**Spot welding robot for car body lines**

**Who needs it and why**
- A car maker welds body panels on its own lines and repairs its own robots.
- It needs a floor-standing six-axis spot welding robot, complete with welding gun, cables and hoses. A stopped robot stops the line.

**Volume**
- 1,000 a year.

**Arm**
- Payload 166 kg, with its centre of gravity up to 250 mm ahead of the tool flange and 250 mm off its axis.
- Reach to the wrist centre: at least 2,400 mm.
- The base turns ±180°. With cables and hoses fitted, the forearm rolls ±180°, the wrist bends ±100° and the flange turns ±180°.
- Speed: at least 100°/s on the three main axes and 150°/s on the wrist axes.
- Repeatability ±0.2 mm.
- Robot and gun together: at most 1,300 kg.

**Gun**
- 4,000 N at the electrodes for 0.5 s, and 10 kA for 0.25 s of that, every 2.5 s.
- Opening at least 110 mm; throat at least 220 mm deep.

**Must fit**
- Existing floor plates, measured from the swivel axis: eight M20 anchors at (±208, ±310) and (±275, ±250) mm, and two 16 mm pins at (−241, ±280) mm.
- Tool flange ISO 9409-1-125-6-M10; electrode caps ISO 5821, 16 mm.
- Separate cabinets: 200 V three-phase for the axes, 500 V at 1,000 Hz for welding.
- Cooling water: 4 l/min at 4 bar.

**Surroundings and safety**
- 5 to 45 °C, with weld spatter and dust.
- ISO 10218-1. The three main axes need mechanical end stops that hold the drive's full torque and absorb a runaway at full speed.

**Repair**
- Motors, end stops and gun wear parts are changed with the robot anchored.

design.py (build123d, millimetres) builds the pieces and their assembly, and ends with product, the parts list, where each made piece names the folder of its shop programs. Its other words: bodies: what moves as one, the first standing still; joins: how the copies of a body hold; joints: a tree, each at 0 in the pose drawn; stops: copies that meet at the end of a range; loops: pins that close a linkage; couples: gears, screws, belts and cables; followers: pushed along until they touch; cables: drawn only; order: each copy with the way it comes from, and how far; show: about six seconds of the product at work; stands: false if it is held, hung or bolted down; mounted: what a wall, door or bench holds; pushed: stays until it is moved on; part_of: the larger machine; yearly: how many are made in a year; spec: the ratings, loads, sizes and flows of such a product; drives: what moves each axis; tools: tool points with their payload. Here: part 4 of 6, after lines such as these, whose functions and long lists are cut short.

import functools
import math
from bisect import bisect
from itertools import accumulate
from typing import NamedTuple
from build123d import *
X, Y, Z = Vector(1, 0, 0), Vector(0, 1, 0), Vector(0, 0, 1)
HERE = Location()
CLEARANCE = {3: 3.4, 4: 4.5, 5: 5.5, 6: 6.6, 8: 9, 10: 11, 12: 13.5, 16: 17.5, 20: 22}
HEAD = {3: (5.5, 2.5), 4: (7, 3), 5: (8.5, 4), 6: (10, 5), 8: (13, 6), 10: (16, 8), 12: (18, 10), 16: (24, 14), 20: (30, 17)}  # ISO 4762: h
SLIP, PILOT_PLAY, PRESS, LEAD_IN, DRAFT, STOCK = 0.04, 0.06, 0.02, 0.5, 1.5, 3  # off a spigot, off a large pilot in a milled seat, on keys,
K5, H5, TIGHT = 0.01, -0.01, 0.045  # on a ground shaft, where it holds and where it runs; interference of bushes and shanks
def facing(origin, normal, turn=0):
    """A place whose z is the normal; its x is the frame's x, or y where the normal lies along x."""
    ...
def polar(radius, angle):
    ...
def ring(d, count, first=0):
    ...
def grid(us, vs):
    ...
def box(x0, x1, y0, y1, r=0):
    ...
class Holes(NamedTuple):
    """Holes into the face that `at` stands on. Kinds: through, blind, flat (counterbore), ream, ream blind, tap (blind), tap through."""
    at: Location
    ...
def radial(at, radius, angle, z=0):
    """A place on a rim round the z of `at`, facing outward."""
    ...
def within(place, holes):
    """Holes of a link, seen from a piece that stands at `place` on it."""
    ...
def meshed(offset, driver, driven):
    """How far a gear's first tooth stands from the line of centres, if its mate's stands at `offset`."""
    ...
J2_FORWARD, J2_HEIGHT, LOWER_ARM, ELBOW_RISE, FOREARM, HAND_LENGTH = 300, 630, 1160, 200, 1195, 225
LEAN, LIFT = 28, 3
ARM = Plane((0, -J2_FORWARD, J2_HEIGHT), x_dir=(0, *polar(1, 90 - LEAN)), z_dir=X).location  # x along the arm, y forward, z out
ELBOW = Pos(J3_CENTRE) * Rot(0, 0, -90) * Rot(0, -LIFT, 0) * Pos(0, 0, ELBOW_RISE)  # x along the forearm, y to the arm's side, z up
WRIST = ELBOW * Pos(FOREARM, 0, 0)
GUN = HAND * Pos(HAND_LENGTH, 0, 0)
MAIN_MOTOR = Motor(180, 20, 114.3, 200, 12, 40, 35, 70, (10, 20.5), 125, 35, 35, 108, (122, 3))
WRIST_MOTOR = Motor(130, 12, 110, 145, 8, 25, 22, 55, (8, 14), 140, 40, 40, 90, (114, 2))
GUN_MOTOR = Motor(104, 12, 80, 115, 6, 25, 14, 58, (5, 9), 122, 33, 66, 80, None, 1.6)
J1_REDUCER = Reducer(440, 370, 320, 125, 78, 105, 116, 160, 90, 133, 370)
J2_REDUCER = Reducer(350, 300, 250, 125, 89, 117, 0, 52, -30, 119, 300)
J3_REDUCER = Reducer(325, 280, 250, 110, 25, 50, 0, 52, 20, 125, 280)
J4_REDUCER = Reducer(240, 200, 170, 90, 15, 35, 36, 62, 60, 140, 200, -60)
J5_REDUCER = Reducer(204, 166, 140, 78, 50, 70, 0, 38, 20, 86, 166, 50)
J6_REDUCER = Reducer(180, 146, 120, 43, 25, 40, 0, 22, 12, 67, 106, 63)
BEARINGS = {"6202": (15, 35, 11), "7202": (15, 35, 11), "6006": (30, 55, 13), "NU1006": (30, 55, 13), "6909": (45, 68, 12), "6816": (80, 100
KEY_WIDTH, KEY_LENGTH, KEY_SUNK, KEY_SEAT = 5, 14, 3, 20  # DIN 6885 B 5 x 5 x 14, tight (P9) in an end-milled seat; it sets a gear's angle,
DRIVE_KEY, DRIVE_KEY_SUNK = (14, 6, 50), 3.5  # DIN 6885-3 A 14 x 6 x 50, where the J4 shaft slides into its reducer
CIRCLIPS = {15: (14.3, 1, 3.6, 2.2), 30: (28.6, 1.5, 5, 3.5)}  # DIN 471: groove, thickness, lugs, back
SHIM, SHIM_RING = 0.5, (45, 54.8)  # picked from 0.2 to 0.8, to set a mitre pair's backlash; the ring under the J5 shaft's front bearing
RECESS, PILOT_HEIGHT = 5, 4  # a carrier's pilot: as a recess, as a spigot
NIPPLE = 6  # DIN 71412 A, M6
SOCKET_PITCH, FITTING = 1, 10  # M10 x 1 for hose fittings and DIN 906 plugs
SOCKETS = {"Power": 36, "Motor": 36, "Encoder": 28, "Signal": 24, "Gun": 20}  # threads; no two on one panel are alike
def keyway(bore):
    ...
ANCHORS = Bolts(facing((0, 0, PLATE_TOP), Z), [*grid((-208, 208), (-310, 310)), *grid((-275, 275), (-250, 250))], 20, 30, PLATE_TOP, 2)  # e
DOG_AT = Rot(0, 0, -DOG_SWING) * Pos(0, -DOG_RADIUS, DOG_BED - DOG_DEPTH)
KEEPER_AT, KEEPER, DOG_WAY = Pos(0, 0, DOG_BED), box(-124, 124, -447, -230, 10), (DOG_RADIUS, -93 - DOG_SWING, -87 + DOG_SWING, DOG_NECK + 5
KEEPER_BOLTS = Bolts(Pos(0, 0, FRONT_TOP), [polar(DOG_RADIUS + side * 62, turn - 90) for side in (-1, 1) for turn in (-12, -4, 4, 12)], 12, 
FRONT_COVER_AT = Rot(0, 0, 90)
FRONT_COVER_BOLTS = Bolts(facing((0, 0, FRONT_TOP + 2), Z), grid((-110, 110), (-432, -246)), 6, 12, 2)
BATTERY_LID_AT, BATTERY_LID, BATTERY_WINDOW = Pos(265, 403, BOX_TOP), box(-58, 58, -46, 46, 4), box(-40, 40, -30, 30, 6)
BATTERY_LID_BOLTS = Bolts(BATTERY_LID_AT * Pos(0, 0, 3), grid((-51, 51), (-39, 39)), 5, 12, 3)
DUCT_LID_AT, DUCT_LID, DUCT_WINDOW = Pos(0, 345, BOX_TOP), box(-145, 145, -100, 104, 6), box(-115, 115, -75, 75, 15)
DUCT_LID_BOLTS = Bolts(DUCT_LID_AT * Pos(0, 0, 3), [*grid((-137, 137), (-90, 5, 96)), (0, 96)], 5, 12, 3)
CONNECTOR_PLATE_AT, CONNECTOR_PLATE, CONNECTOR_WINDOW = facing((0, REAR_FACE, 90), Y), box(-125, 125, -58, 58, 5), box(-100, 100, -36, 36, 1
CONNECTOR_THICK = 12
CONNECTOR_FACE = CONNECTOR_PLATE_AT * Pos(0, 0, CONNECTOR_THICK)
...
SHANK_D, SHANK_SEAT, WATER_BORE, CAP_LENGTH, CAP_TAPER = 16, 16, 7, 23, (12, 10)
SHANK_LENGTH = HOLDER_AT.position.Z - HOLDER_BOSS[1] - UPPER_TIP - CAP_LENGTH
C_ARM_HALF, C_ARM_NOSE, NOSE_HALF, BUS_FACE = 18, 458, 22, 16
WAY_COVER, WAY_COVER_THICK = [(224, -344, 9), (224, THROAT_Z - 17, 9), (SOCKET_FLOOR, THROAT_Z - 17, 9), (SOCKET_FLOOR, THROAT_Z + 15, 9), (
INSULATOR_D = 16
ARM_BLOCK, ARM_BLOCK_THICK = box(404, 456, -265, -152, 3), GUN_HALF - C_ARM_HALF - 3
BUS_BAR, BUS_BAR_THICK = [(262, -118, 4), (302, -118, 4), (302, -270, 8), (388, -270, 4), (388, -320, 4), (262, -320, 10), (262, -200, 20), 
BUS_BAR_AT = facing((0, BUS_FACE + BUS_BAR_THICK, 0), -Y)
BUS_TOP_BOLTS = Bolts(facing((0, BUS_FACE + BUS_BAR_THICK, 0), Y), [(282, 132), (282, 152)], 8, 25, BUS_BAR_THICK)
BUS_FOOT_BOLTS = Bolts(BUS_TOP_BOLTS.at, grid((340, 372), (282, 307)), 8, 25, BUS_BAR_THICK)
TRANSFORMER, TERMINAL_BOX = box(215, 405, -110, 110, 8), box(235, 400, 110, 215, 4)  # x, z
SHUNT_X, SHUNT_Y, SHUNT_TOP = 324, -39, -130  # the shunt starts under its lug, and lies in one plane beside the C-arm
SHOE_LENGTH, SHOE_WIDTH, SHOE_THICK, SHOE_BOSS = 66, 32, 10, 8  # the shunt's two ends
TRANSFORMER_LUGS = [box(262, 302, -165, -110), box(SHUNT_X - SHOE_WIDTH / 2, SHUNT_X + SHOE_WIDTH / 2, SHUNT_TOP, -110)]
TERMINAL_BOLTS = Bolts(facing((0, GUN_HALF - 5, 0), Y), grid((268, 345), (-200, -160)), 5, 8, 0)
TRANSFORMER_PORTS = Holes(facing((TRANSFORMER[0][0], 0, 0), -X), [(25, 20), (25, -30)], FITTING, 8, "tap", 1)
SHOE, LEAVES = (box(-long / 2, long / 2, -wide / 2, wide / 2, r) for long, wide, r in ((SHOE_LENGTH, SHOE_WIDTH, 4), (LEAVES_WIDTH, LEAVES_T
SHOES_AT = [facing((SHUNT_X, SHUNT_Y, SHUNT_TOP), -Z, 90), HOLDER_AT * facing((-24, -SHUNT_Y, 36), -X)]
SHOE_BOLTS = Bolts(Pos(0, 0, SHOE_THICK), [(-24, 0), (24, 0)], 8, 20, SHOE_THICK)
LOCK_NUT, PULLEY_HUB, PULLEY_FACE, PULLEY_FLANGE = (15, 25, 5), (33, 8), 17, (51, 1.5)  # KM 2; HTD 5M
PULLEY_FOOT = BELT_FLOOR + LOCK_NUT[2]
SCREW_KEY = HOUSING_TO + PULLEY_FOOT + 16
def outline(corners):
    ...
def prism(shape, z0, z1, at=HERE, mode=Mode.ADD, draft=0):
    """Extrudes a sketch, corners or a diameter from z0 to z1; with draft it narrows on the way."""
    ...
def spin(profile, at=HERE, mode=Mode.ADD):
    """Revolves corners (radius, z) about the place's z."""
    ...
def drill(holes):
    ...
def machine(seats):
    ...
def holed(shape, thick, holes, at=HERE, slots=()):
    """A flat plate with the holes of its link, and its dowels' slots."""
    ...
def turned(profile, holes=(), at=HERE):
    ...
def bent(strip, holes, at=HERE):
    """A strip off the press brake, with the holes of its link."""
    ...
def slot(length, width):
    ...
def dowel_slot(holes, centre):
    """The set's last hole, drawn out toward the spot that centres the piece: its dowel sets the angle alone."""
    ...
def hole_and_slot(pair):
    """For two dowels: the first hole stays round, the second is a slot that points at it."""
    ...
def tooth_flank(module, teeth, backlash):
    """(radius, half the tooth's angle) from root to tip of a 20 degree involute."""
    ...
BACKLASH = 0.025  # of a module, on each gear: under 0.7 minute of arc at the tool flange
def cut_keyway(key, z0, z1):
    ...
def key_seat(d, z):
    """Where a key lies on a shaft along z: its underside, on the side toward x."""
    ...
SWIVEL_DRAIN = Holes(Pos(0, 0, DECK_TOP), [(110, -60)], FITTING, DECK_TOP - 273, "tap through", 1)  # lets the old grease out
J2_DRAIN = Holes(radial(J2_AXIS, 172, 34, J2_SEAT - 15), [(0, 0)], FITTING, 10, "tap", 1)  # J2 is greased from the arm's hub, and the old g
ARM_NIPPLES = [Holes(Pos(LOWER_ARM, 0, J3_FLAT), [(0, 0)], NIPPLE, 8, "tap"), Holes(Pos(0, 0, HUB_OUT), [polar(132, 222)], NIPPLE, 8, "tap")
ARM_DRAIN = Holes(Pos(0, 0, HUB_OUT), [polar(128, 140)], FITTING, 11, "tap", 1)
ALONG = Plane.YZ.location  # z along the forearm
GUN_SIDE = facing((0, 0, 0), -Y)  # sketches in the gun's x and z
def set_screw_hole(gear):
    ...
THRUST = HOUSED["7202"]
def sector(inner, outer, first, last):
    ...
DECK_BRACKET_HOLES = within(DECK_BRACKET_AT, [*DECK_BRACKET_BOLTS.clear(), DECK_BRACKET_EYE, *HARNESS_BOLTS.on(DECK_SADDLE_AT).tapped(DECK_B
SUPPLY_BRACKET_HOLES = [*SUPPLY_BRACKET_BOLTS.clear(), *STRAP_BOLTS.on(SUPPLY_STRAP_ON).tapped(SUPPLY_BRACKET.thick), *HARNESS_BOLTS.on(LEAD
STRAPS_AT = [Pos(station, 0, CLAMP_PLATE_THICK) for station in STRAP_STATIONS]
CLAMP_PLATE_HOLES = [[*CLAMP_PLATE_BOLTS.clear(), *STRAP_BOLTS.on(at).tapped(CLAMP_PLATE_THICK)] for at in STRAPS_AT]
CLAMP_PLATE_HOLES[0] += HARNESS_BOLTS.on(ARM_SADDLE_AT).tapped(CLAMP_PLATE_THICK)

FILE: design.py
SUPPORT_HOLES = within(SUPPORT_AT, [*SUPPORT_BOLTS.clear(), *HARNESS_BOLTS.on(SUPPORT_SADDLE_AT).tapped(SUPPORT.thick), *STRAP_BOLTS.on(SUPPORT_STRAP_AT).tapped(SUPPORT.thick)])
DRESS_BAR_HOLES = within(DRESS_BAR_AT, [*DRESS_BAR_BOLTS.clear(0, DRESS_BAR.thick), *BRUSH_BAR_BOLTS.clear(), *(h for at in SADDLES_AT for h in SADDLE_BOLTS.on(at).tapped(DRESS_BAR.thick)),
                                        *CONDUIT_BOLTS.on(CONDUIT_SADDLE_AT).tapped(DRESS_BAR.thick)])
HOOD_HOLES = within(HOOD_AT, HOOD_BOLTS.clear())
LEAD_BRACKET_HOLES, RATING_PLATE_HOLES = within(LEAD_BRACKET_AT, LEAD_BRACKET_BOLTS.clear()), within(RATING_PLATE_AT, RATING_PLATE_BOLTS.clear())


def make_deck_bracket():
    return bent(DECK_BRACKET, DECK_BRACKET_HOLES)


def make_lower_clamp_plate():
    return holed(CLAMP_PLATES[0], CLAMP_PLATE_THICK, CLAMP_PLATE_HOLES[0])


def make_upper_clamp_plate():
    with BuildPart() as plate:
        add(holed(CLAMP_PLATES[1], CLAMP_PLATE_THICK, CLAMP_PLATE_HOLES[1]))
        for window in TIE_SLOTS:
            prism(window, 0, CLAMP_PLATE_THICK, mode=Mode.SUBTRACT)
    return plate.part


def make_supply_bracket():
    return bent(SUPPLY_BRACKET, SUPPLY_BRACKET_HOLES)


def make_harness_saddle():
    return bent(HARNESS_SADDLE, HARNESS_BOLTS.clear())


def make_lead_bracket():
    return holed(LEAD_BRACKET, LEAD_BRACKET_THICK, LEAD_BRACKET_HOLES)


def make_rating_plate():
    return holed(RATING_PLATE, RATING_PLATE_BOLTS.grip, RATING_PLATE_HOLES)


def make_sleeve_strap():
    return bent(STRAP, STRAP_BOLTS.clear())


def make_elbow_support():
    return bent(SUPPORT, SUPPORT_HOLES)


def make_dress_bar():
    return bent(DRESS_BAR, DRESS_BAR_HOLES)


def make_plug_saddle():
    return bent(SADDLE, SADDLE_BOLTS.clear())


def make_conduit_saddle():
    return bent(CONDUIT_SADDLE, CONDUIT_BOLTS.clear())


def make_hose_hood():
    return bent(HOOD, HOOD_HOLES)


DRUM_HOLES = within(ALONG, [*(h for b in DRUM_BOLTS for h in b.clear(0, 3)), DRUM_DRAIN, DRUM_WAY])


def make_cable_drum():
    return turned(box(ROOT_D / 2, ROOT_D / 2 + DRUM_SHEET, DRUM_FROM, DRUM_TO), DRUM_HOLES)


def make_entry_hood():
    return bent(ENTRY_HOOD, [])


BRUSH_SPLIT = 30  # the ring is two halves, to go round the forearm
BRUSH_HOLES = within(BRUSH_RING_AT, [*BRUSH_BOLTS.tapped(BRUSH_THICK), *BRUSH_BAR_BOLTS.tapped(BRUSH_THICK), *HOOD_BOLTS.tapped(BRUSH_THICK)])


def brush_half(first):
    return sector((JOURNAL_D + JOURNAL_PLAY) / 2, BRUSH_D / 2, first + 0.5, first + 179.5)


def on_half(first):
    """The ring's holes that lie in the half which starts at that angle."""
    inside = lambda place: 0 < (math.degrees(math.atan2(place.position.Y, place.position.X)) - first) % 360 < 180
    return [h._replace(spots=spots) for h in BRUSH_HOLES if (spots := [s for s, place in zip(h.spots, h.places) if inside(place)])]


def make_upper_brush_ring():
    return holed(brush_half(-BRUSH_SPLIT), BRUSH_THICK, on_half(-BRUSH_SPLIT))


def make_lower_brush_ring():
    return holed(brush_half(180 - BRUSH_SPLIT), BRUSH_THICK, on_half(180 - BRUSH_SPLIT))


BELT_LID_AT = BELT_CASE_AT * Pos(0, 0, BELT_CASE_HEIGHT)
BELT_LID_HOLES = within(BELT_LID_AT, BELT_LID_BOLTS.clear())
ARM_BLOCK_BORES = Holes(Pos(0, 0, ARM_BLOCK_THICK), ARM_SPOTS, INSULATOR_D, ARM_BLOCK_THICK, "ream")
ARM_BLOCK_REAMED, ARM_BLOCK_SLOT = hole_and_slot(ARM_BLOCK_BORES._replace(spots=ARM_DOWELS[1].spots, d=ARM_DOWELS[1].d))
ARM_BLOCK_HOLES = [ARM_BLOCK_BORES, ARM_BLOCK_REAMED]
BUS_BAR_HOLES = within(BUS_BAR_AT, [*BUS_TOP_BOLTS.clear(), *BUS_FOOT_BOLTS.clear()])


def make_belt_lid():
    return holed(BELT_CASE, 3, BELT_LID_HOLES)


def make_arm_block():
    return holed(ARM_BLOCK, ARM_BLOCK_THICK, ARM_BLOCK_HOLES, slots=[ARM_BLOCK_SLOT])


def way_cover_outline():
    return offset(outline(WAY_COVER), -0.1, kind=Kind.INTERSECTION).face()


def make_way_cover():
    return holed(way_cover_outline(), WAY_COVER_THICK, [])


SHIM_D, SHIM_HOLES = 68, [Holes(Pos(0, 0, SHIM), spots, d, SHIM) for spots, d in (([(0, 0)], CARTRIDGE_D + 0.5), (CARTRIDGE_BOLTS.spots, CLEARANCE[CARTRIDGE_BOLTS.d]))]


def make_cartridge_shim():
    return holed(SHIM_D, SHIM, SHIM_HOLES)


def make_bus_bar():
    return holed(BUS_BAR, BUS_BAR_THICK, BUS_BAR_HOLES)


# ================================================================ bought drives
MOTORS = {"Main": MAIN_MOTOR, "Wrist": WRIST_MOTOR, "Gun": GUN_MOTOR}
REDUCERS = {"J1": J1_REDUCER, "J2": J2_REDUCER, "J3": J3_REDUCER, "J4": J4_REDUCER, "J5": J5_REDUCER, "J6": J6_REDUCER}
PLAY, PILOT, PLUG_LENGTH, TAIL_D, BACK_WALL = 0.05, 3, 32, 12, 6
SEAL_SQUEEZE, RUBBER_GRIP = 0.8, 0.3
KEY = box(-KEY_LENGTH / 2, KEY_LENGTH / 2, -KEY_WIDTH / 2, KEY_WIDTH / 2)


def plug_places(motor):
    """Where the power and the encoder lead leave a motor."""
    back = motor.flange + motor.frame
    return [facing((0, motor.side / 2 + PLUG_LENGTH, -back + 18), Y), facing((0, motor.cap / 2 + PLUG_LENGTH, -back - motor.brake - motor.encoder + 18), Y)]


def plug_profile(d):
    return [(0, -PLUG_LENGTH - 8), (d / 2, -PLUG_LENGTH - 8), (d / 2, -24), (d / 2 + 2, -24), (d / 2 + 2, -12), (d / 2, -12), (d / 2 - 2, 0), (0, 0)]


def rotor_profile(motor, gap=0):
    back, drum = motor.flange + motor.frame, motor.side / 4 + 10 * gap
    return [(0, PILOT), (motor.shaft / 2 + 2 + gap, PILOT), (motor.shaft / 2 + 2 + gap, gap - motor.flange), (drum, gap - motor.flange), (drum, 15 - back - gap), (TAIL_D / 2 + gap, 15 - back - gap),
            (TAIL_D / 2 + gap, -back - motor.brake - 15 - 10 * gap), (0, -back - motor.brake - 15 - 10 * gap)]


def make_motor_stator(motor):
    half = motor.side / 2
    with BuildPart() as stator:
        prism(box(-half, half, -half, half, -0.07 * motor.side), -motor.flange, 0)
        spin([(0, 0), ((motor.pilot - PILOT_PLAY) / 2, 0), ((motor.pilot - PILOT_PLAY) / 2, PILOT, -LEAD_IN), (0, PILOT)])
        with BuildSketch(Plane.XY.offset(-motor.flange)):
            RegularPolygon(half - 2, 8, major_radius=False, rotation=22.5)
        extrude(amount=-motor.frame)
        spin(plug_profile(motor.side / 9 + 8), plug_places(motor)[0])
        spin(rotor_profile(motor, PLAY), mode=Mode.SUBTRACT)
        if motor.seal:
            spin(box(motor.seal[0] / 2, motor.seal[0] / 2 + 1.4 * motor.seal[1], -SEAL_SQUEEZE * motor.seal[1], 0), mode=Mode.SUBTRACT)
        drill([h._replace(d=MOTOR_HOLE) if motor.washer else h for h in motor.bolts.clear()])
    return stator.part


def make_motor_rotor(motor):
    with BuildPart() as rotor:
        spin(rotor_profile(motor))
        spin([(0, 0), (motor.shaft / 2 - PRESS / 2, 0), (motor.shaft / 2 - PRESS / 2, motor.shaft_length, -1), (0, motor.shaft_length)])
        prism(slot(motor.shaft_length - 24, motor.key[0] - PRESS), 0, motor.key[1], facing((0, 0, motor.shaft_length / 2 + 9), X, 90))
    return rotor.part


def make_motor_brake(motor):
    back = motor.flange + motor.frame
    return turned([(TAIL_D / 2 + PLAY, -back), (motor.side / 2 - 4, -back), (motor.side / 2 - 4, -back - motor.brake, -3), (TAIL_D / 2 + PLAY, -back - motor.brake)])


def make_motor_encoder(motor):
    front = -motor.flange - motor.frame - motor.brake
    with BuildPart() as encoder:
        spin([(0, front), (motor.cap / 2, front), (motor.cap / 2, front - motor.encoder, 5), (0, front - motor.encoder)])
        spin(plug_profile(20), plug_places(motor)[1])
        spin(rotor_profile(motor, PLAY), mode=Mode.SUBTRACT)
    return encoder.part


J2_CASE_AT, J3_CARRIER_AT = facing((0, 0, J2_SEAT), -Z), Pos(LOWER_ARM, 0, J3_FACE + RECESS)  # on the lower arm
CASE_HOLES = {"J1": within(J1_AT, [*J1_UPPER_BOLTS.tapped(J1_LOWER_BOLTS.grip), *J1_LOWER_BOLTS.clear()]), "J2": within(J2_CASE_AT, J2_CASE_BOLTS.clear()), "J3": within(J3_AT, J3_CASE_BOLTS.clear()),
              "J4": within(Pos(FOREARM, 0, 0) * J4_AT, J4_CASE_BOLTS.clear()), "J5": within(J5_AT, J5_CASE_BOLTS.clear()), "J6": within(J6_AT, J6_CASE_BOLTS.clear())}
CARRIER_HOLES = {axis: within(at, bolts.tapped()) for axis, at, bolts in [("J1", J1_AT, J1_CARRIER_BOLTS), ("J2", J2_AT, J2_CARRIER_BOLTS), ("J3", J3_CARRIER_AT, J3_CARRIER_BOLTS),
                                                                          ("J4", J4_AT, J4_CARRIER_BOLTS), ("J5", J5_AT, J5_CARRIER_BOLTS), ("J6", J6_AT, J6_CARRIER_BOLTS)]}
J1_INPUT_HOLES = within(J1_AT, CENTRE_GEAR_BOLTS.tapped())
CARRIER_SLOTS = {"J6": [dowel_slot(*within(J6_AT, J6_CARRIER_DOWELS.seats()), (0, 0))]}
# An anvil backs the input shaft through the carrier while the mitre gear is pressed on, so that the reducer's bearings take none of the force; a plug then shuts the way
ANVIL_WAYS = {axis: Holes(Pos(0, 0, PILOT_HEIGHT), [(0, 0)], FITTING, PILOT_HEIGHT + REDUCERS[axis].input_from - PLAY, "tap through", 1) for axis in ("J5", "J6")}
CARRIER_HOLES |= {axis: [*CARRIER_HOLES[axis], hole] for axis, hole in ANVIL_WAYS.items()}


def rim_port(axis, angle, d, fine=0):
    """A grease port in the rim of a reducer's flange."""
    unit = REDUCERS[axis]
    return Holes(radial(HERE, unit.flange / 2, angle, -(unit.flange_from + unit.flange_to) / 2), [(0, 0)], d, 9, "tap", fine)

J4_INLET = Holes(Pos(0, 0, -J4_REDUCER.flange_from), [(0, 110)], NIPPLE, 9, "tap")  # in the flange's face, as the dress bar sweeps round its rim
CASE_PORTS = {axis: (J4_INLET if axis == "J4" else rim_port(axis, 180, NIPPLE), rim_port(axis, -90, FITTING, 1)) for axis in ("J4", "J5", "J6")}  # inlet and drain
CASE_HOLES |= {axis: [*CASE_HOLES[axis], *ports] for axis, ports in CASE_PORTS.items()}
THROUGH_WAYS = {"J1": within(J1_AT, J1_FEED[1:])[0], "J2": Holes(HERE, [polar(43, 45)], GREASE_WAY - 1, 0)}
CASE_HOLES, CARRIER_HOLES = ({axis: [*holes, *([THROUGH_WAYS[axis]._replace(depth=REDUCERS[axis].length)] if axis in THROUGH_WAYS else [])] for axis, holes in part.items()} for part in (CASE_HOLES, CARRIER_HOLES))


def carrier_profile(unit, gap=0):
    r, back = unit.carrier / 2 - PILOT_PLAY / 2 + gap, BACK_WALL - unit.length + PLAY - gap
    return [(0, 0), (r, 0, 0 if gap else -1), (r, gap - 14), (r + 6, gap - 14), (r + 6, back + 8), (r, back + 8), (r, back), (0, back)]


def input_profile(unit, gap=0):
    r, back = unit.input_d / 2 + gap, BACK_WALL - unit.length + PLAY
    tail = [(r, back), (r, -unit.input_to), (0, -unit.input_to)] if unit.input_to > unit.length else [(0, back)]
    return [(0, gap - unit.input_from), (r, gap - unit.input_from), (r, back + 10 + gap), (r + 8, back + 10 + gap), (r + 8, back), *tail]


def make_reducer_case(axis):
    unit = REDUCERS[axis]
    with BuildPart() as case:
        spin([(0, -RECESS - 1), (unit.body / 2 - PILOT_PLAY / 2, -RECESS - 1, -1), (unit.body / 2 - PILOT_PLAY / 2, -unit.flange_from), (unit.flange / 2, -unit.flange_from, -1), (unit.flange / 2, -unit.flange_to), (unit.spigot / 2 - PILOT_PLAY / 2, -unit.flange_to),
              (unit.spigot / 2 - PILOT_PLAY / 2, -unit.length, -1), (0, -unit.length)])
        spin(carrier_profile(unit, PLAY), mode=Mode.SUBTRACT)
        spin(input_profile(unit, PLAY), mode=Mode.SUBTRACT)
        drill(CASE_HOLES[axis])
    return case.part


def make_reducer_carrier(axis):
    unit = REDUCERS[axis]
    with BuildPart() as carrier:
        spin(carrier_profile(unit))
        spin(input_profile(unit, PLAY), mode=Mode.SUBTRACT)
        if unit.pilot > 0:
            spin([(0, 0), (unit.pilot / 2 - SLIP / 2, 0), (unit.pilot / 2 - SLIP / 2, PILOT_HEIGHT, -LEAD_IN), (0, PILOT_HEIGHT)])
        if unit.pilot < 0:
            prism(-unit.pilot, -RECESS, 0, mode=Mode.SUBTRACT)
        if unit.bore:
            prism(unit.bore, -unit.length, 0, mode=Mode.SUBTRACT)
        machine(CARRIER_SLOTS.get(axis, []))
        drill(CARRIER_HOLES[axis])
    return carrier.part


def make_reducer_input(axis):
    unit = REDUCERS[axis]
    end, socket = -unit.input_to, MAIN_MOTOR.shaft_length - 8
    with BuildPart() as shaft:
        spin(input_profile(unit))
        if axis == "J1":
            prism(CENTRE_GEAR.bore - SLIP, end, end - 20)
            drill(J1_INPUT_HOLES)
        elif axis in ("J5", "J6"):
            mitre = LARGE_MITRE if axis == "J5" else SMALL_MITRE
            prism(round(mitre.bore) + K5, end, end - KEY_LENGTH)
            prism(KEY, 0, KEY_WIDTH, key_seat(round(mitre.bore), end - KEY_LENGTH / 2))
        else:
            bore, key, z0, z1 = {"J2": (MAIN_MOTOR.shaft, J1_PINION.key, -unit.input_from - socket, -unit.input_from), "J3": (MAIN_MOTOR.shaft, J1_PINION.key, end, end + socket), "J4": (J4_SHAFT[0] + SLIP, (DRIVE_KEY[0], J4_SHAFT[0] / 2 + 2.7), end, end + 58)}[axis]
            prism(bore, z0, z1, mode=Mode.SUBTRACT)
            cut_keyway(key, z0, z1)
        if unit.bore:
            prism(unit.bore, end - 20, 0, mode=Mode.SUBTRACT)
    return shaft.part


def make_mitre_gear(gear):
    """The cones' apex is the origin, the hub's end lies at z = length; the flanks are those of the spur gear on the back cone."""
    pitch, tooth, virtual = gear.module * gear.teeth / 2, gear.module / math.sqrt(2), gear.teeth * math.sqrt(2)
    toe = 1 - gear.face / (pitch * math.sqrt(2))
    flank = [(r, math.pi / virtual - half) for r, half in tooth_flank(gear.module, virtual, BACKLASH * gear.module)]
    flank.append((flank[-1][0] + gear.module / 2, flank[-1][1]))
    back_cone = Plane((0, 0, 2 * pitch), x_dir=(1, 0, -1), z_dir=(1, 0, 1))
    space = [back_cone.from_local_coords(polar(r, side * math.degrees(a))) for side in (1, -1) for r, a in flank[::side]]
    cutter = Solid.make_loft([Wire.make_polygon([p * size for p in space]) for size in (toe - 0.1, 1.1)], ruled=True)
    with BuildPart() as wheel:
        spin([(gear.bore / 2, toe * (pitch + 1.6 * tooth)), (toe * (pitch - 1.6 * tooth), toe * (pitch + 1.6 * tooth)), (toe * (pitch + tooth), toe * (pitch - tooth)), (pitch + tooth, pitch - tooth), (pitch - 2.2 * tooth, pitch + 2.2 * tooth),
              (gear.hub / 2, pitch + 2.2 * tooth), (gear.hub / 2, gear.length - 1), (gear.nose / 2, gear.length - 1), (gear.nose / 2, gear.length), (gear.bore / 2, gear.length)])
        add([Rot(0, 0, 360 * (k + 0.5) / gear.teeth) * cutter for k in range(gear.teeth)], mode=Mode.SUBTRACT)
        cut_keyway(gear.key, 0, gear.length)
    return wheel.part


SPRING_LENGTH, SPRING_STROKE, PISTON, BARREL_BORE = SPRING_WAY.length, (-155, 35), 30, 90
PISTON_FACE = BARREL_END - 30 - SPRING_STROKE[1]
BARREL_SEAT, ROD_SEAT = TOP_EYE_D / 2 - EYE_FLAT, SPRING_LENGTH - ROD_EYE_D / 2 + EYE_FLAT
BARREL_STUD, ROD_STUD = 19, 25


def make_spring_barrel():
    top = PISTON_FACE - PISTON + SPRING_STROKE[0]
    return turned([(0, BARREL_SEAT - BARREL_STUD), (STUD / 2, BARREL_SEAT - BARREL_STUD, -1), (STUD / 2, BARREL_SEAT), (SPRING_ROD_D / 2 - 1, BARREL_SEAT), (SPRING_ROD_D / 2 - 1, 75), (BARREL_D / 2, 110, 10), (BARREL_D / 2, BARREL_END, 6),
                   (SPRING_ROD_D / 2 + PLAY, BARREL_END), (SPRING_ROD_D / 2 + PLAY, BARREL_END - 30), (BARREL_BORE / 2, BARREL_END - 30), (BARREL_BORE / 2, top), (30, top), (30, 125), (0, 125)])


def make_spring_rod():
    return turned([(0, PISTON_FACE - PISTON), (BARREL_BORE / 2 - PLAY, PISTON_FACE - PISTON), (BARREL_BORE / 2 - PLAY, PISTON_FACE), (SPRING_ROD_D / 2, PISTON_FACE), (SPRING_ROD_D / 2, ROD_SEAT - 10), (SPRING_ROD_D / 2 - 1, ROD_SEAT - 10),
                   (SPRING_ROD_D / 2 - 1, ROD_SEAT), (STUD / 2, ROD_SEAT), (STUD / 2, ROD_SEAT + ROD_STUD, -1), (0, ROD_SEAT + ROD_STUD)])


NUT_HOLES = within(RAM, NUT_BOLTS.clear())


def make_ball_screw():
    journal, end = HOUSING_TO + PULLEY_FOOT, HOUSING_TO + GUN_MOTOR.shaft_length
    with BuildPart() as screw:
        spin([(0, SCREW_END), (SCREW_D / 2, SCREW_END, -1), (SCREW_D / 2, HOUSING_TO), (THRUST[0] / 2, HOUSING_TO), (THRUST[0] / 2, journal), (GUN_MOTOR.shaft / 2 - PRESS / 2, journal), (GUN_MOTOR.shaft / 2 - PRESS / 2, end, -1), (0, end)])
        prism(slot(KEY_SEAT, KEY_WIDTH - PRESS), 0, KEY_SUNK, key_seat(GUN_MOTOR.shaft, SCREW_KEY), Mode.SUBTRACT)
    return screw.part


def make_ball_nut():
    return turned([(SCREW_D / 2 + PLAY, RAM_TOP - NUT[2]), (NUT[0] / 2 - SLIP / 2, RAM_TOP - NUT[2], -1), (NUT[0] / 2 - SLIP / 2, RAM_TOP), (NUT[1] / 2, RAM_TOP), (NUT[1] / 2, RAM_TOP + NUT[3]), (SCREW_D / 2 + PLAY, RAM_TOP + NUT[3])], NUT_HOLES)


PULLEY_PITCH_R = PULLEY_TEETH * BELT_PITCH / (2 * math.pi)
BELT_LAND, BELT_BACK, BELT_TOOTH = PULLEY_PITCH_R - 0.57, PULLEY_PITCH_R + 1.2, PULLEY_PITCH_R - 1.1
PULLEY_SET_SCREW = Holes(facing((-PULLEY_HUB[0] / 2, 0, PULLEY_HUB[1] / 2), -X), [(0, 0)], SET_SCREW, (PULLEY_HUB[0] - GUN_MOTOR.shaft) / 2 + 1, "tap through")


def make_pulley():
    low = PULLEY_HUB[1] + PULLEY_FLANGE[1]
    with BuildPart() as pulley:
        with BuildSketch(Plane.XY.offset(low)):
            Circle(BELT_LAND)
            with PolarLocations(BELT_TOOTH, PULLEY_TEETH):
                Circle(1.7, mode=Mode.SUBTRACT)
        extrude(amount=PULLEY_FACE)
        prism(PULLEY_HUB[0], 0, low)
        for z in (PULLEY_HUB[1], low + PULLEY_FACE):
            prism(PULLEY_FLANGE[0], z, z + PULLEY_FLANGE[1])
        prism(GUN_MOTOR.shaft, 0, 30, mode=Mode.SUBTRACT)
        cut_keyway(keyway(GUN_MOTOR.shaft), 0, 30)
        drill([PULLEY_SET_SCREW])
    return pulley.part


def make_timing_belt():
    runs = grid([BELT_PITCH * (k + 0.5) - BELT_CENTRES / 2 for k in range(BELT_CENTRES // BELT_PITCH)], (-BELT_TOOTH, BELT_TOOTH))
    turns = [(u + math.copysign(BELT_CENTRES / 2, u), v) for u, v in ring(2 * BELT_TOOTH, PULLEY_TEETH)]
    with BuildPart() as belt:
        with BuildSketch():
            SlotCenterToCenter(BELT_CENTRES, 2 * BELT_BACK)
            SlotCenterToCenter(BELT_CENTRES, 2 * BELT_LAND, mode=Mode.SUBTRACT)
            with Locations(runs + turns):
                Circle(1.4)
        extrude(amount=BELT_WIDTH / 2, both=True)
    return belt.part


# ================================================================ other bought pieces
TRANSFORMER_HOLES = [*(h for b in TRANSFORMER_BOLTS for h in b.tapped()), TRANSFORMER_PORTS]
BUS_LUG_HOLES, SHUNT_LUG_HOLES = BUS_TOP_BOLTS.tapped(), SHOE_BOLTS.on(SHOES_AT[0]).tapped()
SOCKET_THREAD, SOCKET_LENGTH, SOCKET_CONTACTS, SOCKET_NUT, FITTING_THREAD, FITTING_OUT = 8, 30, 18, 4, 6, (26, 14)
EARTH_BARREL, PLUG_THREAD = facing((23.5, 0, 4), X), 8


def make_transformer():
    with BuildPart() as core:
        prism(TRANSFORMER, -GUN_HALF, GUN_HALF, GUN_SIDE)
        drill(TRANSFORMER_HOLES)
    return core.part


def make_terminal_box():
    with BuildPart() as case:
        prism(TERMINAL_BOX, 5 - GUN_HALF, GUN_HALF - 5, GUN_SIDE)
        prism(box(210, 405, 175, 178), -GUN_HALF, GUN_HALF, GUN_SIDE)
        prism(box(222, 405, 215, 219), -GUN_HALF, GUN_HALF, GUN_SIDE)
        drill(TERMINAL_BOLTS.tapped())
    return case.part


def make_bus_lug():
    with BuildPart() as lug:
        prism(TRANSFORMER_LUGS[0], -BUS_FACE, BUS_FACE, GUN_SIDE)
        drill(BUS_LUG_HOLES)
    return lug.part


def make_shunt_lug():
    with BuildPart() as lug:
        prism(TRANSFORMER_LUGS[1], -SHUNT_Y - SHOE_LENGTH / 2, -SHUNT_Y + SHOE_LENGTH / 2, GUN_SIDE)
        drill(SHUNT_LUG_HOLES)
    return lug.part


def make_shunt_shoe():
    with BuildPart() as shoe:
        prism(SHOE, 0, SHOE_THICK)
        prism(LEAVES, SHOE_THICK, SHOE_THICK + SHOE_BOSS)
        drill(SHOE_BOLTS.clear())
    return shoe.part


def make_electrode_cap():
    return turned([(CAP_TAPER[0] / 2, 0), (SHANK_D / 2, 0), (SHANK_D / 2, CAP_LENGTH, 5), (0, CAP_LENGTH), (0, 13), (CAP_TAPER[0] / 2 - 13 / 20, 13)])


def make_hose_elbow():
    with BuildPart() as elbow:
        spin([(0, -FITTING_THREAD), (FITTING / 2, -FITTING_THREAD), (FITTING / 2, 0), (7, 0), (7, 21, 3), (0, 21)])
        prism(13, 0, FITTING_OUT[0], facing((0, 0, FITTING_OUT[1]), X))
        prism(6, -FITTING_THREAD, FITTING_OUT[1] + 4, mode=Mode.SUBTRACT)
        prism(5, 0, FITTING_OUT[0], facing((0, 0, FITTING_OUT[1]), X), Mode.SUBTRACT)
    return elbow.part


def make_water_coupling():
    with BuildPart() as coupling:
        prism(hexagon(14), 0, 6)
        spin([(0, 0.5 - FITTING_THREAD), (FITTING / 2, 0.5 - FITTING_THREAD), (FITTING / 2, 0), (6, 0), (6, 12), (4.75, 13), (4.75, 16), (6, 17), (6, 20), (4.75, 21), (4.75, 28, -0.5), (0, 28)])
        prism(6, -FITTING_THREAD, 28, mode=Mode.SUBTRACT)
    return coupling.part


def make_panel_socket(d):
    with BuildPart() as socket:
        prism(hexagon(d + 6), 0, 5)
        spin([(0, -SOCKET_THREAD), (d / 2, -SOCKET_THREAD), (d / 2, 0), (d / 2 + 1, 0), (d / 2 + 1, SOCKET_LENGTH, -1), (d / 2 - 2, SOCKET_LENGTH), (d / 2 - 2, SOCKET_CONTACTS), (0, SOCKET_CONTACTS)])
    return socket.part


def make_power_inlet():
    with BuildPart() as inlet:
        prism(INLET_FLANGE, 0, INLET_BOLTS.grip)
        prism(box(-60, 60, -21.5, 21.5, 5), INLET_BOLTS.grip, 28)
        prism(box(-55, 55, -17, 17, 3), -SOCKET_THREAD, 0)
        prism(box(-56, 56, -18, 18, 3), SOCKET_CONTACTS, 28, mode=Mode.SUBTRACT)
        drill(within(INLET_AT, INLET_BOLTS.clear()))
    return inlet.part


def make_socket_nut(d):
    return holed(hexagon(d + 6), SOCKET_NUT, [Holes(Pos(0, 0, SOCKET_NUT), [(0, 0)], d, SOCKET_NUT)])


def make_earth_lug():
    with BuildPart() as lug:
        prism(box(-6.5, 14, -6.5, 6.5, 6), 0, EARTH_PALM)
        prism(7.5, -11, 0, EARTH_BARREL)
        prism(5.5, -9, 0, EARTH_BARREL, Mode.SUBTRACT)
        prism(8.4, 0, EARTH_PALM, mode=Mode.SUBTRACT)
    return lug.part


def make_weld_plug():
    r, half = PLUG_D / 2, SADDLE.width / 2 + 0.1
    back, front = ([(r, z - half), (PLUG_GROOVE / 2, z - half), (PLUG_GROOVE / 2, z + half), (r, z + half)] for z in SADDLE_STATIONS)
    return turned([(0, -30), (17, -30), (20, -4), (r, 0), *back, (r, 74), (r - 3, 74), (r - 3, 84), (r, 84), *front, (r, 190), (20, 194), (17, 215), (0, 215)])


def make_drum_band():
    return make_ring(BAND[0] + 0.1, BAND[0] + 2 * BAND[1], BAND[3] - BAND[2])


def make_ring(bore, outside, width):
    return turned(box(bore / 2, outside / 2, 0, width))


def make_inner_ring(size):
    bore, outside, width = BEARINGS[size]
    return make_ring(bore, bore + 0.32 * (outside - bore), width)


def make_outer_ring(size):
    bore, outside, width = BEARINGS[size]
    return make_ring(bore + 0.32 * (outside - bore) + 0.6, outside, width)


def make_eye_inner_ring():
    with BuildPart() as inner:
        Sphere(EYE_BALL / 2)
        prism(EYE_BEARING[0], -EYE_BEARING[1] / 2, EYE_BEARING[1] / 2, mode=Mode.INTERSECT)
        prism(EYE_NECK, -EYE_WIDTH / 2, EYE_WIDTH / 2)
        prism(PIN_D, -EYE_WIDTH / 2, EYE_WIDTH / 2, mode=Mode.SUBTRACT)
    return inner.part


def make_eye_outer_ring():
    with BuildPart() as outer:
        prism(EYE_BEARING[0], -EYE_BEARING[1] / 2, EYE_BEARING[1] / 2)
        Sphere(EYE_BALL / 2 + PLAY, mode=Mode.SUBTRACT)
    return outer.part


def make_steady_bush():
    """A funnel at each end leads the J6 shaft in."""
    bore, outside, length = STEADY[0] / 2 + 0.05, (STEADY[1] - SLIP) / 2, STEADY[2]
    return turned([(bore, 4), (outside - 0.3, 0), (outside, 1), (outside, length - 1), (outside - 0.3, length), (bore, length - 4)])


def make_circlip(d):
    groove, thick, lug, back = CIRCLIPS[d]
    inner, gap = groove / 2, 0.22 * d
    with BuildPart() as clip:
        with BuildSketch():
            with Locations((0, 0.2 * back)):
                Circle(inner + 0.8 * back)
            Rectangle(gap + 2 * lug, inner + lug, align=(Align.CENTER, Align.MAX))
            Circle(inner + lug, mode=Mode.INTERSECT)
            Circle(inner, mode=Mode.SUBTRACT)
            Rectangle(gap, 2 * d, align=(Align.CENTER, Align.MAX), mode=Mode.SUBTRACT)
            with Locations([polar(inner + lug / 2, angle) for angle in (-109, -71)]):
                Circle(lug / 4.5, mode=Mode.SUBTRACT)
        extrude(amount=thick)
    return clip.part


def make_shaft_seal(bore, outside, width):
    wall = min(2, (outside - bore) / 9)
    return turned([((outside + RUBBER_GRIP) / 2, 0), ((outside + RUBBER_GRIP) / 2, width), (bore / 2 + wall, width), (bore / 2 - 0.2 * wall, 1.5 * wall), (bore / 2 + 1.5 * wall, 1), (bore / 2 + 2 * wall, width - wall), (outside / 2 - wall, width - wall), (outside / 2 - wall, 0)])


def make_edge_grommet(wall, way):
    """It lines the hole `way` in a round wall, which runs along z through the corners (radius, z) of its inside."""
    skin = lambda inner, outer: [*((r + inner, z) for r, z in wall), *((r + outer, z) for r, z in wall[::-1])]
    with BuildPart() as grommet:
        for d, inner, outer in ((way.d + 3, -2.1, -0.1), (way.d + RUBBER_GRIP, -0.1, DRUM_SHEET + 0.1), (way.d + 14, DRUM_SHEET + 0.1, DRUM_SHEET + 3.5)):
            add(spin(skin(inner, outer), mode=Mode.PRIVATE) & prism(d, -40, 10, way.at, Mode.PRIVATE))
        prism(way.d - 8, -40, 10, way.at, Mode.SUBTRACT)
    return grommet.part


TIE_BUNDLE, TIE_STRAP, TIE_HEAD = 19, (4.8, 1.3), (8, 7.9, 5.6)  # drawn tight round two hoses


def make_cable_tie():
    """Drawn round the y axis, with its tail cut flush."""
    r, (wide, thick), head = TIE_BUNDLE / 2, TIE_STRAP, TIE_HEAD
    with BuildPart() as tie:
        with Locations((-r - thick / 2, 0, -r - head[2] / 2)):
            Box(*head)
            fillet(tie.edges().filter_by(Axis.Z), head[0] / 5)
            fillet(tie.faces().sort_by(Axis.Z)[0].edges(), thick / 3)
            Box(2 * thick, wide + 0.6, head[2], mode=Mode.SUBTRACT)
            Box(thick, wide, head[2])
        with BuildSketch(Plane.XZ):
            for size, mode in ((r + thick, Mode.ADD), (r, Mode.SUBTRACT)):
                Circle(size, mode=mode)
                Rectangle(size, size, align=Align.MAX, mode=mode)
        extrude(amount=wide / 2, both=True)
    return tie.part


def make_sleeve_tie():
    """Through two slots of a plate whose top is z = 0, and round the sleeve that lies along y."""
    (wide, thick), r, under = HARNESS_TIE, HARNESS_D / 2 - 1, -CLAMP_PLATE_THICK
    with BuildPart() as tie:
        with BuildSketch(Plane.XZ):
            for grow, mode in ((thick, Mode.ADD), (0, Mode.SUBTRACT)):
                with Locations((0, r)):
                    Circle(r + grow, mode=mode)
                add(outline([(-TIE_SPAN / 2 - grow, under - grow, grow), (TIE_SPAN / 2 + grow, under - grow, grow), (TIE_SPAN / 2 + grow, 0), (r + grow - 1, r - 6), (1 - r - grow, r - 6), (-TIE_SPAN / 2 - grow, 0)]), mode=mode)
        extrude(amount=wide / 2, both=True)
        with Locations((0, 0, 2 * r + 4.5)):
            Box(11.8, 12, 7.6)
    return tie.part


def make_ram_scraper():
    lip, outside, width = (RAM_GROUND - RUBBER_GRIP) / 2, (SCRAPER[1] + RUBBER_GRIP) / 2, SCRAPER[2]
    return turned([(lip, 0), (lip + 1.5, 1.5), (outside, 1.5), (outside, width), (lip + 1.5, width), (lip, width - 1), (lip + 1, width / 2)])


def make_buffer():
    stem = (CRUSH_BORE + 2 * RUBBER_GRIP) / 2
    return turned([(0, -12), (stem, -12, -1.5), (stem, 0), (CRUSH_D / 2, 0), (CRUSH_D / 2, PAD_THICK, 2), (0, PAD_THICK)])


def make_grommet():
    return turned([(21, 0, 1), (30, 0, 1), (30, -3), (SUPPLY_WAY.d / 2 + 0.6, -3), (SUPPLY_WAY.d / 2 + 0.6, -22, -1.5), (21, -22, 1)])


def make_end_cap():
    return turned([((HEAD_BORE + RUBBER_GRIP) / 2, END_CAP[0]), ((HEAD_BORE + RUBBER_GRIP) / 2, END_CAP[1]), (0, END_CAP[1]), (0, END_CAP[1] - 2), (HEAD_BORE / 2 - 2, END_CAP[1] - 2), (HEAD_BORE / 2 - 2, END_CAP[0])])


def make_o_ring(bore, cord):
    with BuildPart() as seal:
        Torus((bore + cord) / 2, cord / 2)
    return seal.part


def make_key(shape, height):
    with BuildPart() as key:
        prism(shape, 0, height)
    return key.part


def make_lock_nut():
    return turned([(LOCK_NUT[0] / 2, 0), (LOCK_NUT[1] / 2, 0, -2), (LOCK_NUT[1] / 2, LOCK_NUT[2]), (LOCK_NUT[0] / 2, LOCK_NUT[2])])


def hexagon(flats):
    return [polar(flats / math.sqrt(3), 60 * k) for k in range(6)]


def make_screw(d, length):
    head, key = HEAD[d]
    with BuildPart() as screw:
        spin([(0, -length), (d / 2, -length, -0.05 * d), (d / 2, 0), (head / 2, 0), (head / 2, d, -0.1 * d), (0, d)])
        prism(hexagon(key), d / 2, d, mode=Mode.SUBTRACT)
    return screw.part


def make_anchor_bolt():
    """Drawn down to the floor."""
    with BuildPart() as bolt:
        prism(ANCHORS.d, -ANCHORS.length, 0)
        prism(37, 0, 3)
        prism(hexagon(30), 3, 18)
    return bolt.part


def make_set_screw(d, length):
    with BuildPart() as screw:
        spin([(0, -length), (d / 2, -length, -0.6), (d / 2, 0), (0, 0)])
        prism(hexagon(d / 2), -3, 0, mode=Mode.SUBTRACT)
    return screw.part


def make_nut(d, high):
    return holed(hexagon(HEAD[d][0]), high, [Holes(Pos(0, 0, high), [(0, 0)], d, high)])


def make_dowel(d, length):
    return turned([(0, 0), ((d + PRESS) / 2, 0, -1), ((d + PRESS) / 2, length, -1), (0, length)])  # m6


def make_drain_plug():
    with BuildPart() as plug:
        spin([(0, -PLUG_THREAD), (FITTING / 2, -PLUG_THREAD, -0.6), (FITTING / 2, 0, -0.6), (0, 0)])
        prism(hexagon(5), -4, 0, mode=Mode.SUBTRACT)
    return plug.part


def make_grease_nipple(d):
    with BuildPart() as nipple:
        spin([(0, -5.5), (d / 2, -5.5, -0.6), (d / 2, 3), (2.45, 4.4), (2.45, 5.8), (3.25, 6.8), (3.25, 7.9), (1.6, 10.5), (0, 10.5)])
        prism(hexagon(d + 1), 0, 3)
    return nipple.part


STANDOFF_THREAD = Holes(Pos(0, 0, STANDOFF), [(0, 0)], 3, 7, "tap")


def make_standoff():
    with BuildPart() as standoff:
        prism(hexagon(5.5), 0, STANDOFF)
        prism(3, -3, 0)
        drill([STANDOFF_THREAD])
    return standoff.part


# ================================================================ copies, in the order of assembly
# Screws go in with threadlocker; plugs and hose fittings with sealant; reducers' flanges, the motor plate and the gear cover with liquid gasket.
PLACES, BODIES, JOINS = {}, {"base": []}, []


def xyz(vector):
    return [round(v, 5) for v in vector]


def heading(at, way=Z):
    return xyz((at * Pos(way)).position - at.position)


def copy(name, body, at, **joined):
    """Notes a copy, and what it is joined to (press="Base-1", or a list); gives its name."""
    PLACES.setdefault(name, []).append(at)
    label = f"{name}-{len(PLACES[name])}"
    BODIES.setdefault(body, []).append(label)
    JOINS.extend([label, other, kind] for kind, others in joined.items() for other in (others if isinstance(others, list) else [others]))
    return label


def put(copies, at, travel):
    """A step: the copies come in along the place's z, from above if the travel is positive."""
    return {"put": copies, "from": heading(at, Z * math.copysign(1, travel)), "travel": abs(travel)}


def fit(name, body, at, travel=0, along=None, **joined):
    label = copy(name, body, at, **joined)
    return put([label], along or at, travel) if travel else {"put": [label]}


def screws(body, frame, bolts):
    return put([copy(f"Screw M{bolts.d}x{bolts.length}", body, frame * at) for at in bolts.places], frame * bolts.at, bolts.length + bolts.sink + 2)


def dowels(body, frame, pins, seat):
    return put([copy(f"Dowel {pins.d}x{pins.length}", body, frame * at, press=seat) for at in pins.places], frame * pins.at, pins.length + 2)


def threaded(name, body, frame, holes, travel=30):
    return put([copy(name, body, frame * at) for at in holes.places], frame * holes.at, travel)


def led(step, *moves):
    """The step, with further moves before it is in the open."""
    return {"put": step["put"], "path": [xyz(Vector(step["from"]) * step["travel"]), *map(xyz, moves)]}


def group(name, steps, at, travel):
    return [{"group": name, "steps": steps}, put([f"@{name}"], at, travel)]


def bearing(size, at, travel, shaft, housing):
    """Shaft and housing: (body, the copy that the ring is pressed on or into, or None)."""
    return put([copy(f"Bearing {size} {ring}", body, at, **({"press": seat} if seat else {})) for ring, (body, seat) in (("inner ring", shaft), ("outer ring", housing))], at, travel)


def reducer(axis, case, carrier, shaft):
    """Each is (body, place)."""
    return {"put": [copy(f"{axis} reducer {part}", *where) for part, where in (("case", case), ("carrier", carrier), ("input", shaft))]}


def grease_ports(body, frame, inlet, drain):
    return [threaded("Grease nipple", body, frame, inlet, 10), threaded("Drain plug", body, frame, drain, 10)]


def circlip(body, shaft_at, d, z, travel, shaft):
    return fit(f"Circlip {d}", body, shaft_at * Pos(0, 0, z), travel, snap=shaft)


def end_stop(body, at):
    cup = fit("Crush cup", body, at, 5)
    return [cup, screws(body, at, CRUSH_BOLT), fit("Buffer", body, at * Pos(0, 0, CRUSH_LENGTH), 14, press=cup["put"][0])]


def set_screw(body, hub_at, hole, way=8):
    """Its tip bears on the shaft."""
    return fit(f"Set screw M{hole.d}x{SET_SCREW_LENGTH}", body, hub_at * hole.at * Pos(0, 0, SET_SCREW_LENGTH + 1 - hole.depth), hole.depth + way)


def motor(axis, size, body, at, turn=0, pinion=None, leads=0):
    """A servo motor with its O-ring and pinion, and the screws that hold it."""
    drive, rotor, stator_at = MOTORS[size], f"{axis} rotor", at * Rot(0, 0, leads)
    steps = [{"put": [*(copy(f"{size} motor {part}", body, stator_at) for part in ("stator", "brake", "encoder")), copy(f"{size} motor rotor", rotor, at * Rot(0, 0, turn))]}]
    DRIVEN_BY[axis], PLUGS[axis] = [steps[0]["put"][0], steps[0]["put"][-1]], [stator_at * p for p in plug_places(drive)]
    if drive.seal:
        steps.append(fit(f"{size} motor O-ring", body, at * Pos(0, 0, -SEAL_SQUEEZE * drive.seal[1] / 2), drive.shaft_length + 10))
    if pinion:
        hub_at = at * Pos(0, 0, PINION_GAP) * Rot(0, 0, turn)
        steps += [fit(f"{axis} pinion", rotor, hub_at, drive.shaft_length), set_screw(rotor, hub_at, set_screw_hole(pinion)[0])]
    washers = [put([copy("Washer", body, at * spot * Pos(0, 0, -drive.washer)) for spot in drive.bolts.places], at * drive.bolts.at, 5)] if drive.washer else []
    return [*group(f"{axis} motor", steps, at, -140), *washers, screws(body, at, drive.bolts)]


def key(body, shaft_at, d, z):
    """Its seat's ends and the hub shut it in."""
    return fit("Key", body, shaft_at * key_seat(d, z), 8)


def mitre_at(shaft_at):
    """The same axis and keyway, pointing the other way."""
    return shaft_at * Rot(180, 0, 0)

def cartridge(name, body, at, turn, count):
    """A cross shaft in its two bearings, with its mitre gear; the shim under its flange sets the mesh."""
    shaft_at, shaft, housing = at * Rot(0, 0, turn), f"Cross shaft-{count}", f"Cartridge-{count}"
    steps = [fit("Cartridge", body, at), fit("Cross shaft", name, shaft_at, 80),
             *(bearing("6202", at * Pos(0, 0, z), travel, (name, shaft), (body, housing)) for z, travel in ((SMALL_MITRE.length, -32), (CROSS_COLLAR[2], 32))),
             *(key(name, shaft_at, J6_SHAFT[0], z) for z in CROSS_KEYS), fit("Small mitre gear", name, shaft_at, -25, press=shaft), circlip(name, shaft_at, J6_SHAFT[0], CLIPS_AT["cross"][0], -6, shaft)]
    return [fit("Cartridge shim", body, at * Pos(0, 0, HEAD_SIDE), 40), *group(name, steps, at, 120), screws(body, at, CARTRIDGE_BOLTS)]


def spur(name, body, at, count):
    """The gear on a cross shaft's outer end."""
    return [fit(name, body, at * Pos(0, 0, CARTRIDGE_TOP), 30, press=f"Cross shaft-{count}"), circlip(body, at, J6_SHAFT[0], CLIPS_AT["cross"][1], 8, f"Cross shaft-{count}")]


def tray(body, at, power):
    shell, middle = [fit("Box tray", body, at)], (at * Pos(0, 0, 70)).position
    inside = lambda name, place, travel: led(fit(name, body, place, travel), middle - (place * Pos(0, 0, travel)).position, Vector(heading(at)) * TRAY_HEIGHT)
    shell += [fit("Box end", body, at * end, travel, weld=shell[0]["put"]) for end, travel in zip(TRAY_ENDS_AT, (10, -10))]
    shell += [fit("Box rim", body, at * RIM_AT, 10, weld=[step["put"][0] for step in shell])]
    for k, (plate, end) in enumerate(zip(SOCKET_PLATES_AT, BOX_SOCKETS)):
        sockets = [step for kind, place in zip((power, "Signal"), end)
                   for step in (fit(f"{kind} socket", body, at * place, 12), fit(f"Socket nut M{SOCKETS[kind]}", body, at * place * facing((0, 0, -TRAY_SHEET), -Z), 10))]
        shell += [*group(f"{body} socket plate {k + 1}", [fit("Socket plate", body, at * plate), *sockets], at * plate, 20), screws(body, at * plate, SOCKET_PLATE_BOLTS)]
    shell += [screws(body, at, BOX_EARTH_BOLT), inside("Earth lug", at * BOX_EARTH_AT, 16), inside("Earth nut", at * BOX_EARTH_AT * Pos(0, 0, EARTH_PALM), 14)]
    return [*group(f"{body} box", shell, at, 30), screws(body, at, TRAY_BOLTS), fit("Box gasket", body, at * GASKET_AT, 10), fit("Box lid", body, at * TRAY_LID_AT, 10), screws(body, at, TRAY_LID_BOLTS)]


def strap(body, at):
    return [fit("Sleeve strap", body, at, 20), screws(body, at, STRAP_BOLTS)]


def saddle(body, at):
    return [fit("Harness saddle", body, at, 20), screws(body, at, HARNESS_BOLTS)]


def shoe(body, at):
    return [fit("Shunt shoe", body, at, 20), screws(body, at, SHOE_BOLTS)]


def eye(name, body, pin_body, at):
    rings = put([copy("Eye bearing inner ring", pin_body, at), copy("Eye bearing outer ring", body, at, press=f"{name}-1")], at, 60)
    return [{"group": name, "steps": [fit(name, body, at), rings]}, {"put": [f"@{name}"], "from": heading(at, -X), "travel": 45}]


def balancer_pin(body, at):
    return [fit("Balancer pin", body, at, PIN_LENGTH + 5), screws(body, at, PIN_BOLTS), threaded("Pin nipple", body, at, PIN_NIPPLE, 10)]


def electrode(body, at, holder, count):
    return [fit("Shank", body, at, 20, press=holder), fit("Electrode cap", body, at * Pos(0, 0, SHANK_LENGTH), 12, press=f"Shank-{count}")]


DRIVEN_BY, PLUGS = {}, {}
SHAFTS_AT = ELBOW * ALONG
CROSS_TURN = meshed(0, SMALL_MITRE.teeth, SMALL_MITRE.teeth)
NOSE_TURN = 180 + meshed(CROSS_TURN - LIFT, CROSS_GEAR.teeth, NOSE_GEAR.teeth)
J5_INPUT_TURN, J6_INPUT_TURN = meshed(0, LARGE_MITRE.teeth, LARGE_MITRE.teeth), meshed(NOSE_TURN, SMALL_MITRE.teeth, SMALL_MITRE.teeth)
GEARS_AT = {axis: ELBOW * facing((x, 0, 0), -X) for axis, (_, x, _) in WRIST_DRIVES.items()}
UPRIGHT = HERE  # steps that come from above or below
SCREW_AT, SCREW_TURNED = GUN * RAM, GUN * RAM * Rot(0, 0, -90)
PULLEYS_AT = [GUN * BELT_CASE_AT * Pos(0, y, PULLEY_FOOT) * Rot(0, 0, turn) for y, turn in ((0, -90), (-BELT_CENTRES, 90))]  # each set screw faces its hole in the case

SWIVEL_STEPS = [
    fit("Swivel frame", "swivel", HERE), fit("Tube seal", "swivel", Pos(0, 0, 273), -90, press="Swivel frame-1"),
    *group("J1 reducer", [reducer("J1", ("swivel", J1_AT), ("base", J1_AT), ("centre gear", J1_AT)), fit("Centre gear", "centre gear", CENTRE_GEAR_AT, 30), screws("centre gear", HERE, CENTRE_GEAR_BOLTS)], UPRIGHT, -120),
    screws("swivel", HERE, J1_UPPER_BOLTS), screws("swivel", HERE, J1_LOWER_BOLTS),
    fit("Stop bar", "swivel", STOP_BAR_AT, -80), screws("swivel", HERE, STOP_BAR_BOLTS), fit("Stop block", "swivel", STOP_BLOCK_AT, 60), screws("swivel", HERE, STOP_BLOCK_BOLTS),
    fit("Stop lug", "swivel", STOP_LUG_AT, -20), screws("swivel", HERE, STOP_LUG_BOLTS), *(threaded("Drain plug", "swivel", HERE, hole, 10) for hole in (SWIVEL_DRAIN, J2_DRAIN))]

BASE_STEPS = [  # the base stands on trestles until J1 is bolted from below, and is then anchored
    fit("Base", "base", HERE), threaded("Base nipple", "base", HERE, J1_NIPPLE, 10), fit("Conduit saddle", "base", BASE_SADDLE_AT, 70), screws("base", BASE_SADDLE_AT, CONDUIT_BOLTS._replace(length=10)),
    fit("Duct lid", "base", DUCT_LID_AT, 10), screws("base", HERE, DUCT_LID_BOLTS), fit("Stop dog", "dog", DOG_AT, 30), fit("Dog keeper", "base", KEEPER_AT, 120), screws("base", HERE, KEEPER_BOLTS),
    fit("Front cover", "base", FRONT_COVER_AT, 130), screws("base", HERE, FRONT_COVER_BOLTS), fit("Cable tube", "base", HERE, 120, press="Base-1"),
    *group("swivel", SWIVEL_STEPS, UPRIGHT, 260), screws("base", HERE, J1_CARRIER_BOLTS), *(led(threaded("Anchor bolt", "base", HERE, ANCHORS._replace(spots=[spot]), 45), X * spot[0]) for spot in ANCHORS.spots),
    *motor("J1", "Main", "swivel", J1_MOTOR_AT, meshed(0, CENTRE_GEAR.teeth, J1_PINION.teeth), J1_PINION, 180),
    *group("battery lid", [fit("Battery lid", "base", BATTERY_LID_AT), put([copy("Standoff", "base", BOARD_AT * Pos(*spot, -STANDOFF)) for spot in BOARD_SPOTS], BOARD_AT, 6),
                           fit("Battery board", "base", BOARD_AT, 10), screws("base", HERE, BOARD_BOLTS)], UPRIGHT, 40), screws("base", HERE, BATTERY_LID_BOLTS),
    fit("Earth lug", "base", EARTH_AT, 260), screws("base", HERE, EARTH_BOLT),
    *group("connector plate", [fit("Connector plate", "base", CONNECTOR_PLATE_AT), threaded("Hose elbow", "base", HERE, BASE_PORTS, 10),
                               put([copy("Water coupling", "base", at * facing((0, 0, -CONNECTOR_THICK), -Z)) for at in BASE_PORTS.places], CONNECTOR_FACE, 10),
                               *(threaded(f"{kind} socket", "base", HERE, holes, 12) for kind, holes in BASE_SOCKETS.items()), fit("Power inlet", "base", INLET_AT, 12), screws("base", HERE, INLET_BOLTS)], CONNECTOR_PLATE_AT, 30),
    screws("base", HERE, CONNECTOR_PLATE_BOLTS),
    fit("Grommet", "base", SUPPLY_WAY.at, 25, press="Base-1"), *tray("base", SUPPLY_BOX_AT, "Power"),
    fit("Deck bracket", "swivel", DECK_BRACKET_AT, 20), screws("swivel", HERE, DECK_BRACKET_BOLTS), *saddle("swivel", DECK_SADDLE_AT),
    *(step for at in SUPPLY_BRACKETS_AT for step in (fit("Supply bracket", "swivel", at, 20), screws("swivel", at, SUPPLY_BRACKET_BOLTS))), *strap("swivel", SUPPLY_STRAP_AT), *saddle("swivel", LEAD_SADDLE_AT)]

BALANCER_SWING = -20  # it goes in at the arm's mouth, then swings back into the fork
ARM_STEPS = [
    *group("lower arm", [fit("Lower arm", "arm", ARM), {**reducer("J2", ("arm", ARM * J2_CASE_AT), ("swivel", J2_AT), ("J2 rotor", J2_AT)), "from": [-1, 0, 0], "travel": 30}, screws("arm", ARM, J2_CASE_BOLTS),
                         *(threaded("Grease nipple", "arm", ARM, h, 10) for h in ARM_NIPPLES), threaded("Drain plug", "arm", ARM, ARM_DRAIN, 10),
                         *(step for lug in J2_SEATS_AT for step in end_stop("arm", ARM * cup_on(lug))),
                         fit("Rating plate", "arm", ARM * RATING_PLATE_AT, 10), screws("arm", ARM, RATING_PLATE_BOLTS)], ARM, 330),
    screws("swivel", HERE, J2_CARRIER_BOLTS), *motor("J2", "Main", "swivel", J2_MOTOR_AT, leads=-90),
    {"group": "balancer", "steps": [{"put": [copy("Gas spring barrel", "barrel", SPRING_AT), copy("Gas spring rod", "rod", SPRING_AT)]},
                                    *eye("Top eye", "barrel", "arm", SPRING_AT * facing((0, 0, 0), X, 90)), *eye("Rod eye", "rod", "swivel", SPRING_AT * facing((0, 0, SPRING_LENGTH), X, -90))]},
    {**put(["@balancer"], Rot(BALANCER_SWING, 0, 0) * SPRING_AT, 620), "turn": {"at": xyz(SPRING_AT.position), "axis": [1, 0, 0], "angle": BALANCER_SWING}},
    *balancer_pin("arm", ARM * TOP_PIN_AT), *balancer_pin("swivel", LOW_PIN_AT),
    *(step for name, at, station in zip(("Lower clamp plate", "Upper clamp plate"), CLAMP_PLATES_AT, STRAPS_AT)
      for step in (fit(name, "arm", ARM * at, 20), screws("arm", ARM * at, CLAMP_PLATE_BOLTS), *strap("arm", ARM * at * station))),
    *saddle("arm", ARM * CLAMP_PLATES_AT[0] * ARM_SADDLE_AT)]

FOREARM_STEPS = [
    fit("Elbow housing", "elbow", ELBOW), fit("J4 shaft seal", "elbow", SHAFTS_AT * Pos(0, 0, J4_SHOULDERS[0] + SEAL_GAP), -130, press="Elbow housing-1"),
    fit("Pinion bearing", "elbow", SHAFTS_AT * Pos(*WRIST_MOTOR_SPOTS["J4"], CASE_FRONT), -110, press="Elbow housing-1"), fit("Forearm", "elbow", SHAFTS_AT, 30), screws("elbow", ELBOW, ROOT_BOLTS),
    fit("Front cone", "wrist", WRIST * CONE_AT, -460), *(fit(name, "wrist", WRIST * BRUSH_RING_AT, travel, WRIST * Rot(-BRUSH_SPLIT, 0, 0)) for name, travel in (("Upper brush ring", 150), ("Lower brush ring", -150))),
    *({"put": screws("wrist", WRIST, BRUSH_BOLTS._replace(spots=[spot]))["put"], "path": [heading(WRIST * BRUSH_BOLTS.at, move) for move in (Z * 130, Vector(*spot) * 2)]} for spot in BRUSH_BOLTS.spots),
    *group("cable drum", [fit("Cable drum", "elbow", SHAFTS_AT), fit("Entry hood", "elbow", ELBOW * ENTRY_HOOD_AT, 20, weld="Cable drum-1")], SHAFTS_AT, 760), *(screws("elbow", ELBOW, b) for b in DRUM_BOLTS), fit("Drum band", "elbow", SHAFTS_AT * Pos(0, 0, BAND[2]), 30, glue="Cable drum-1"),
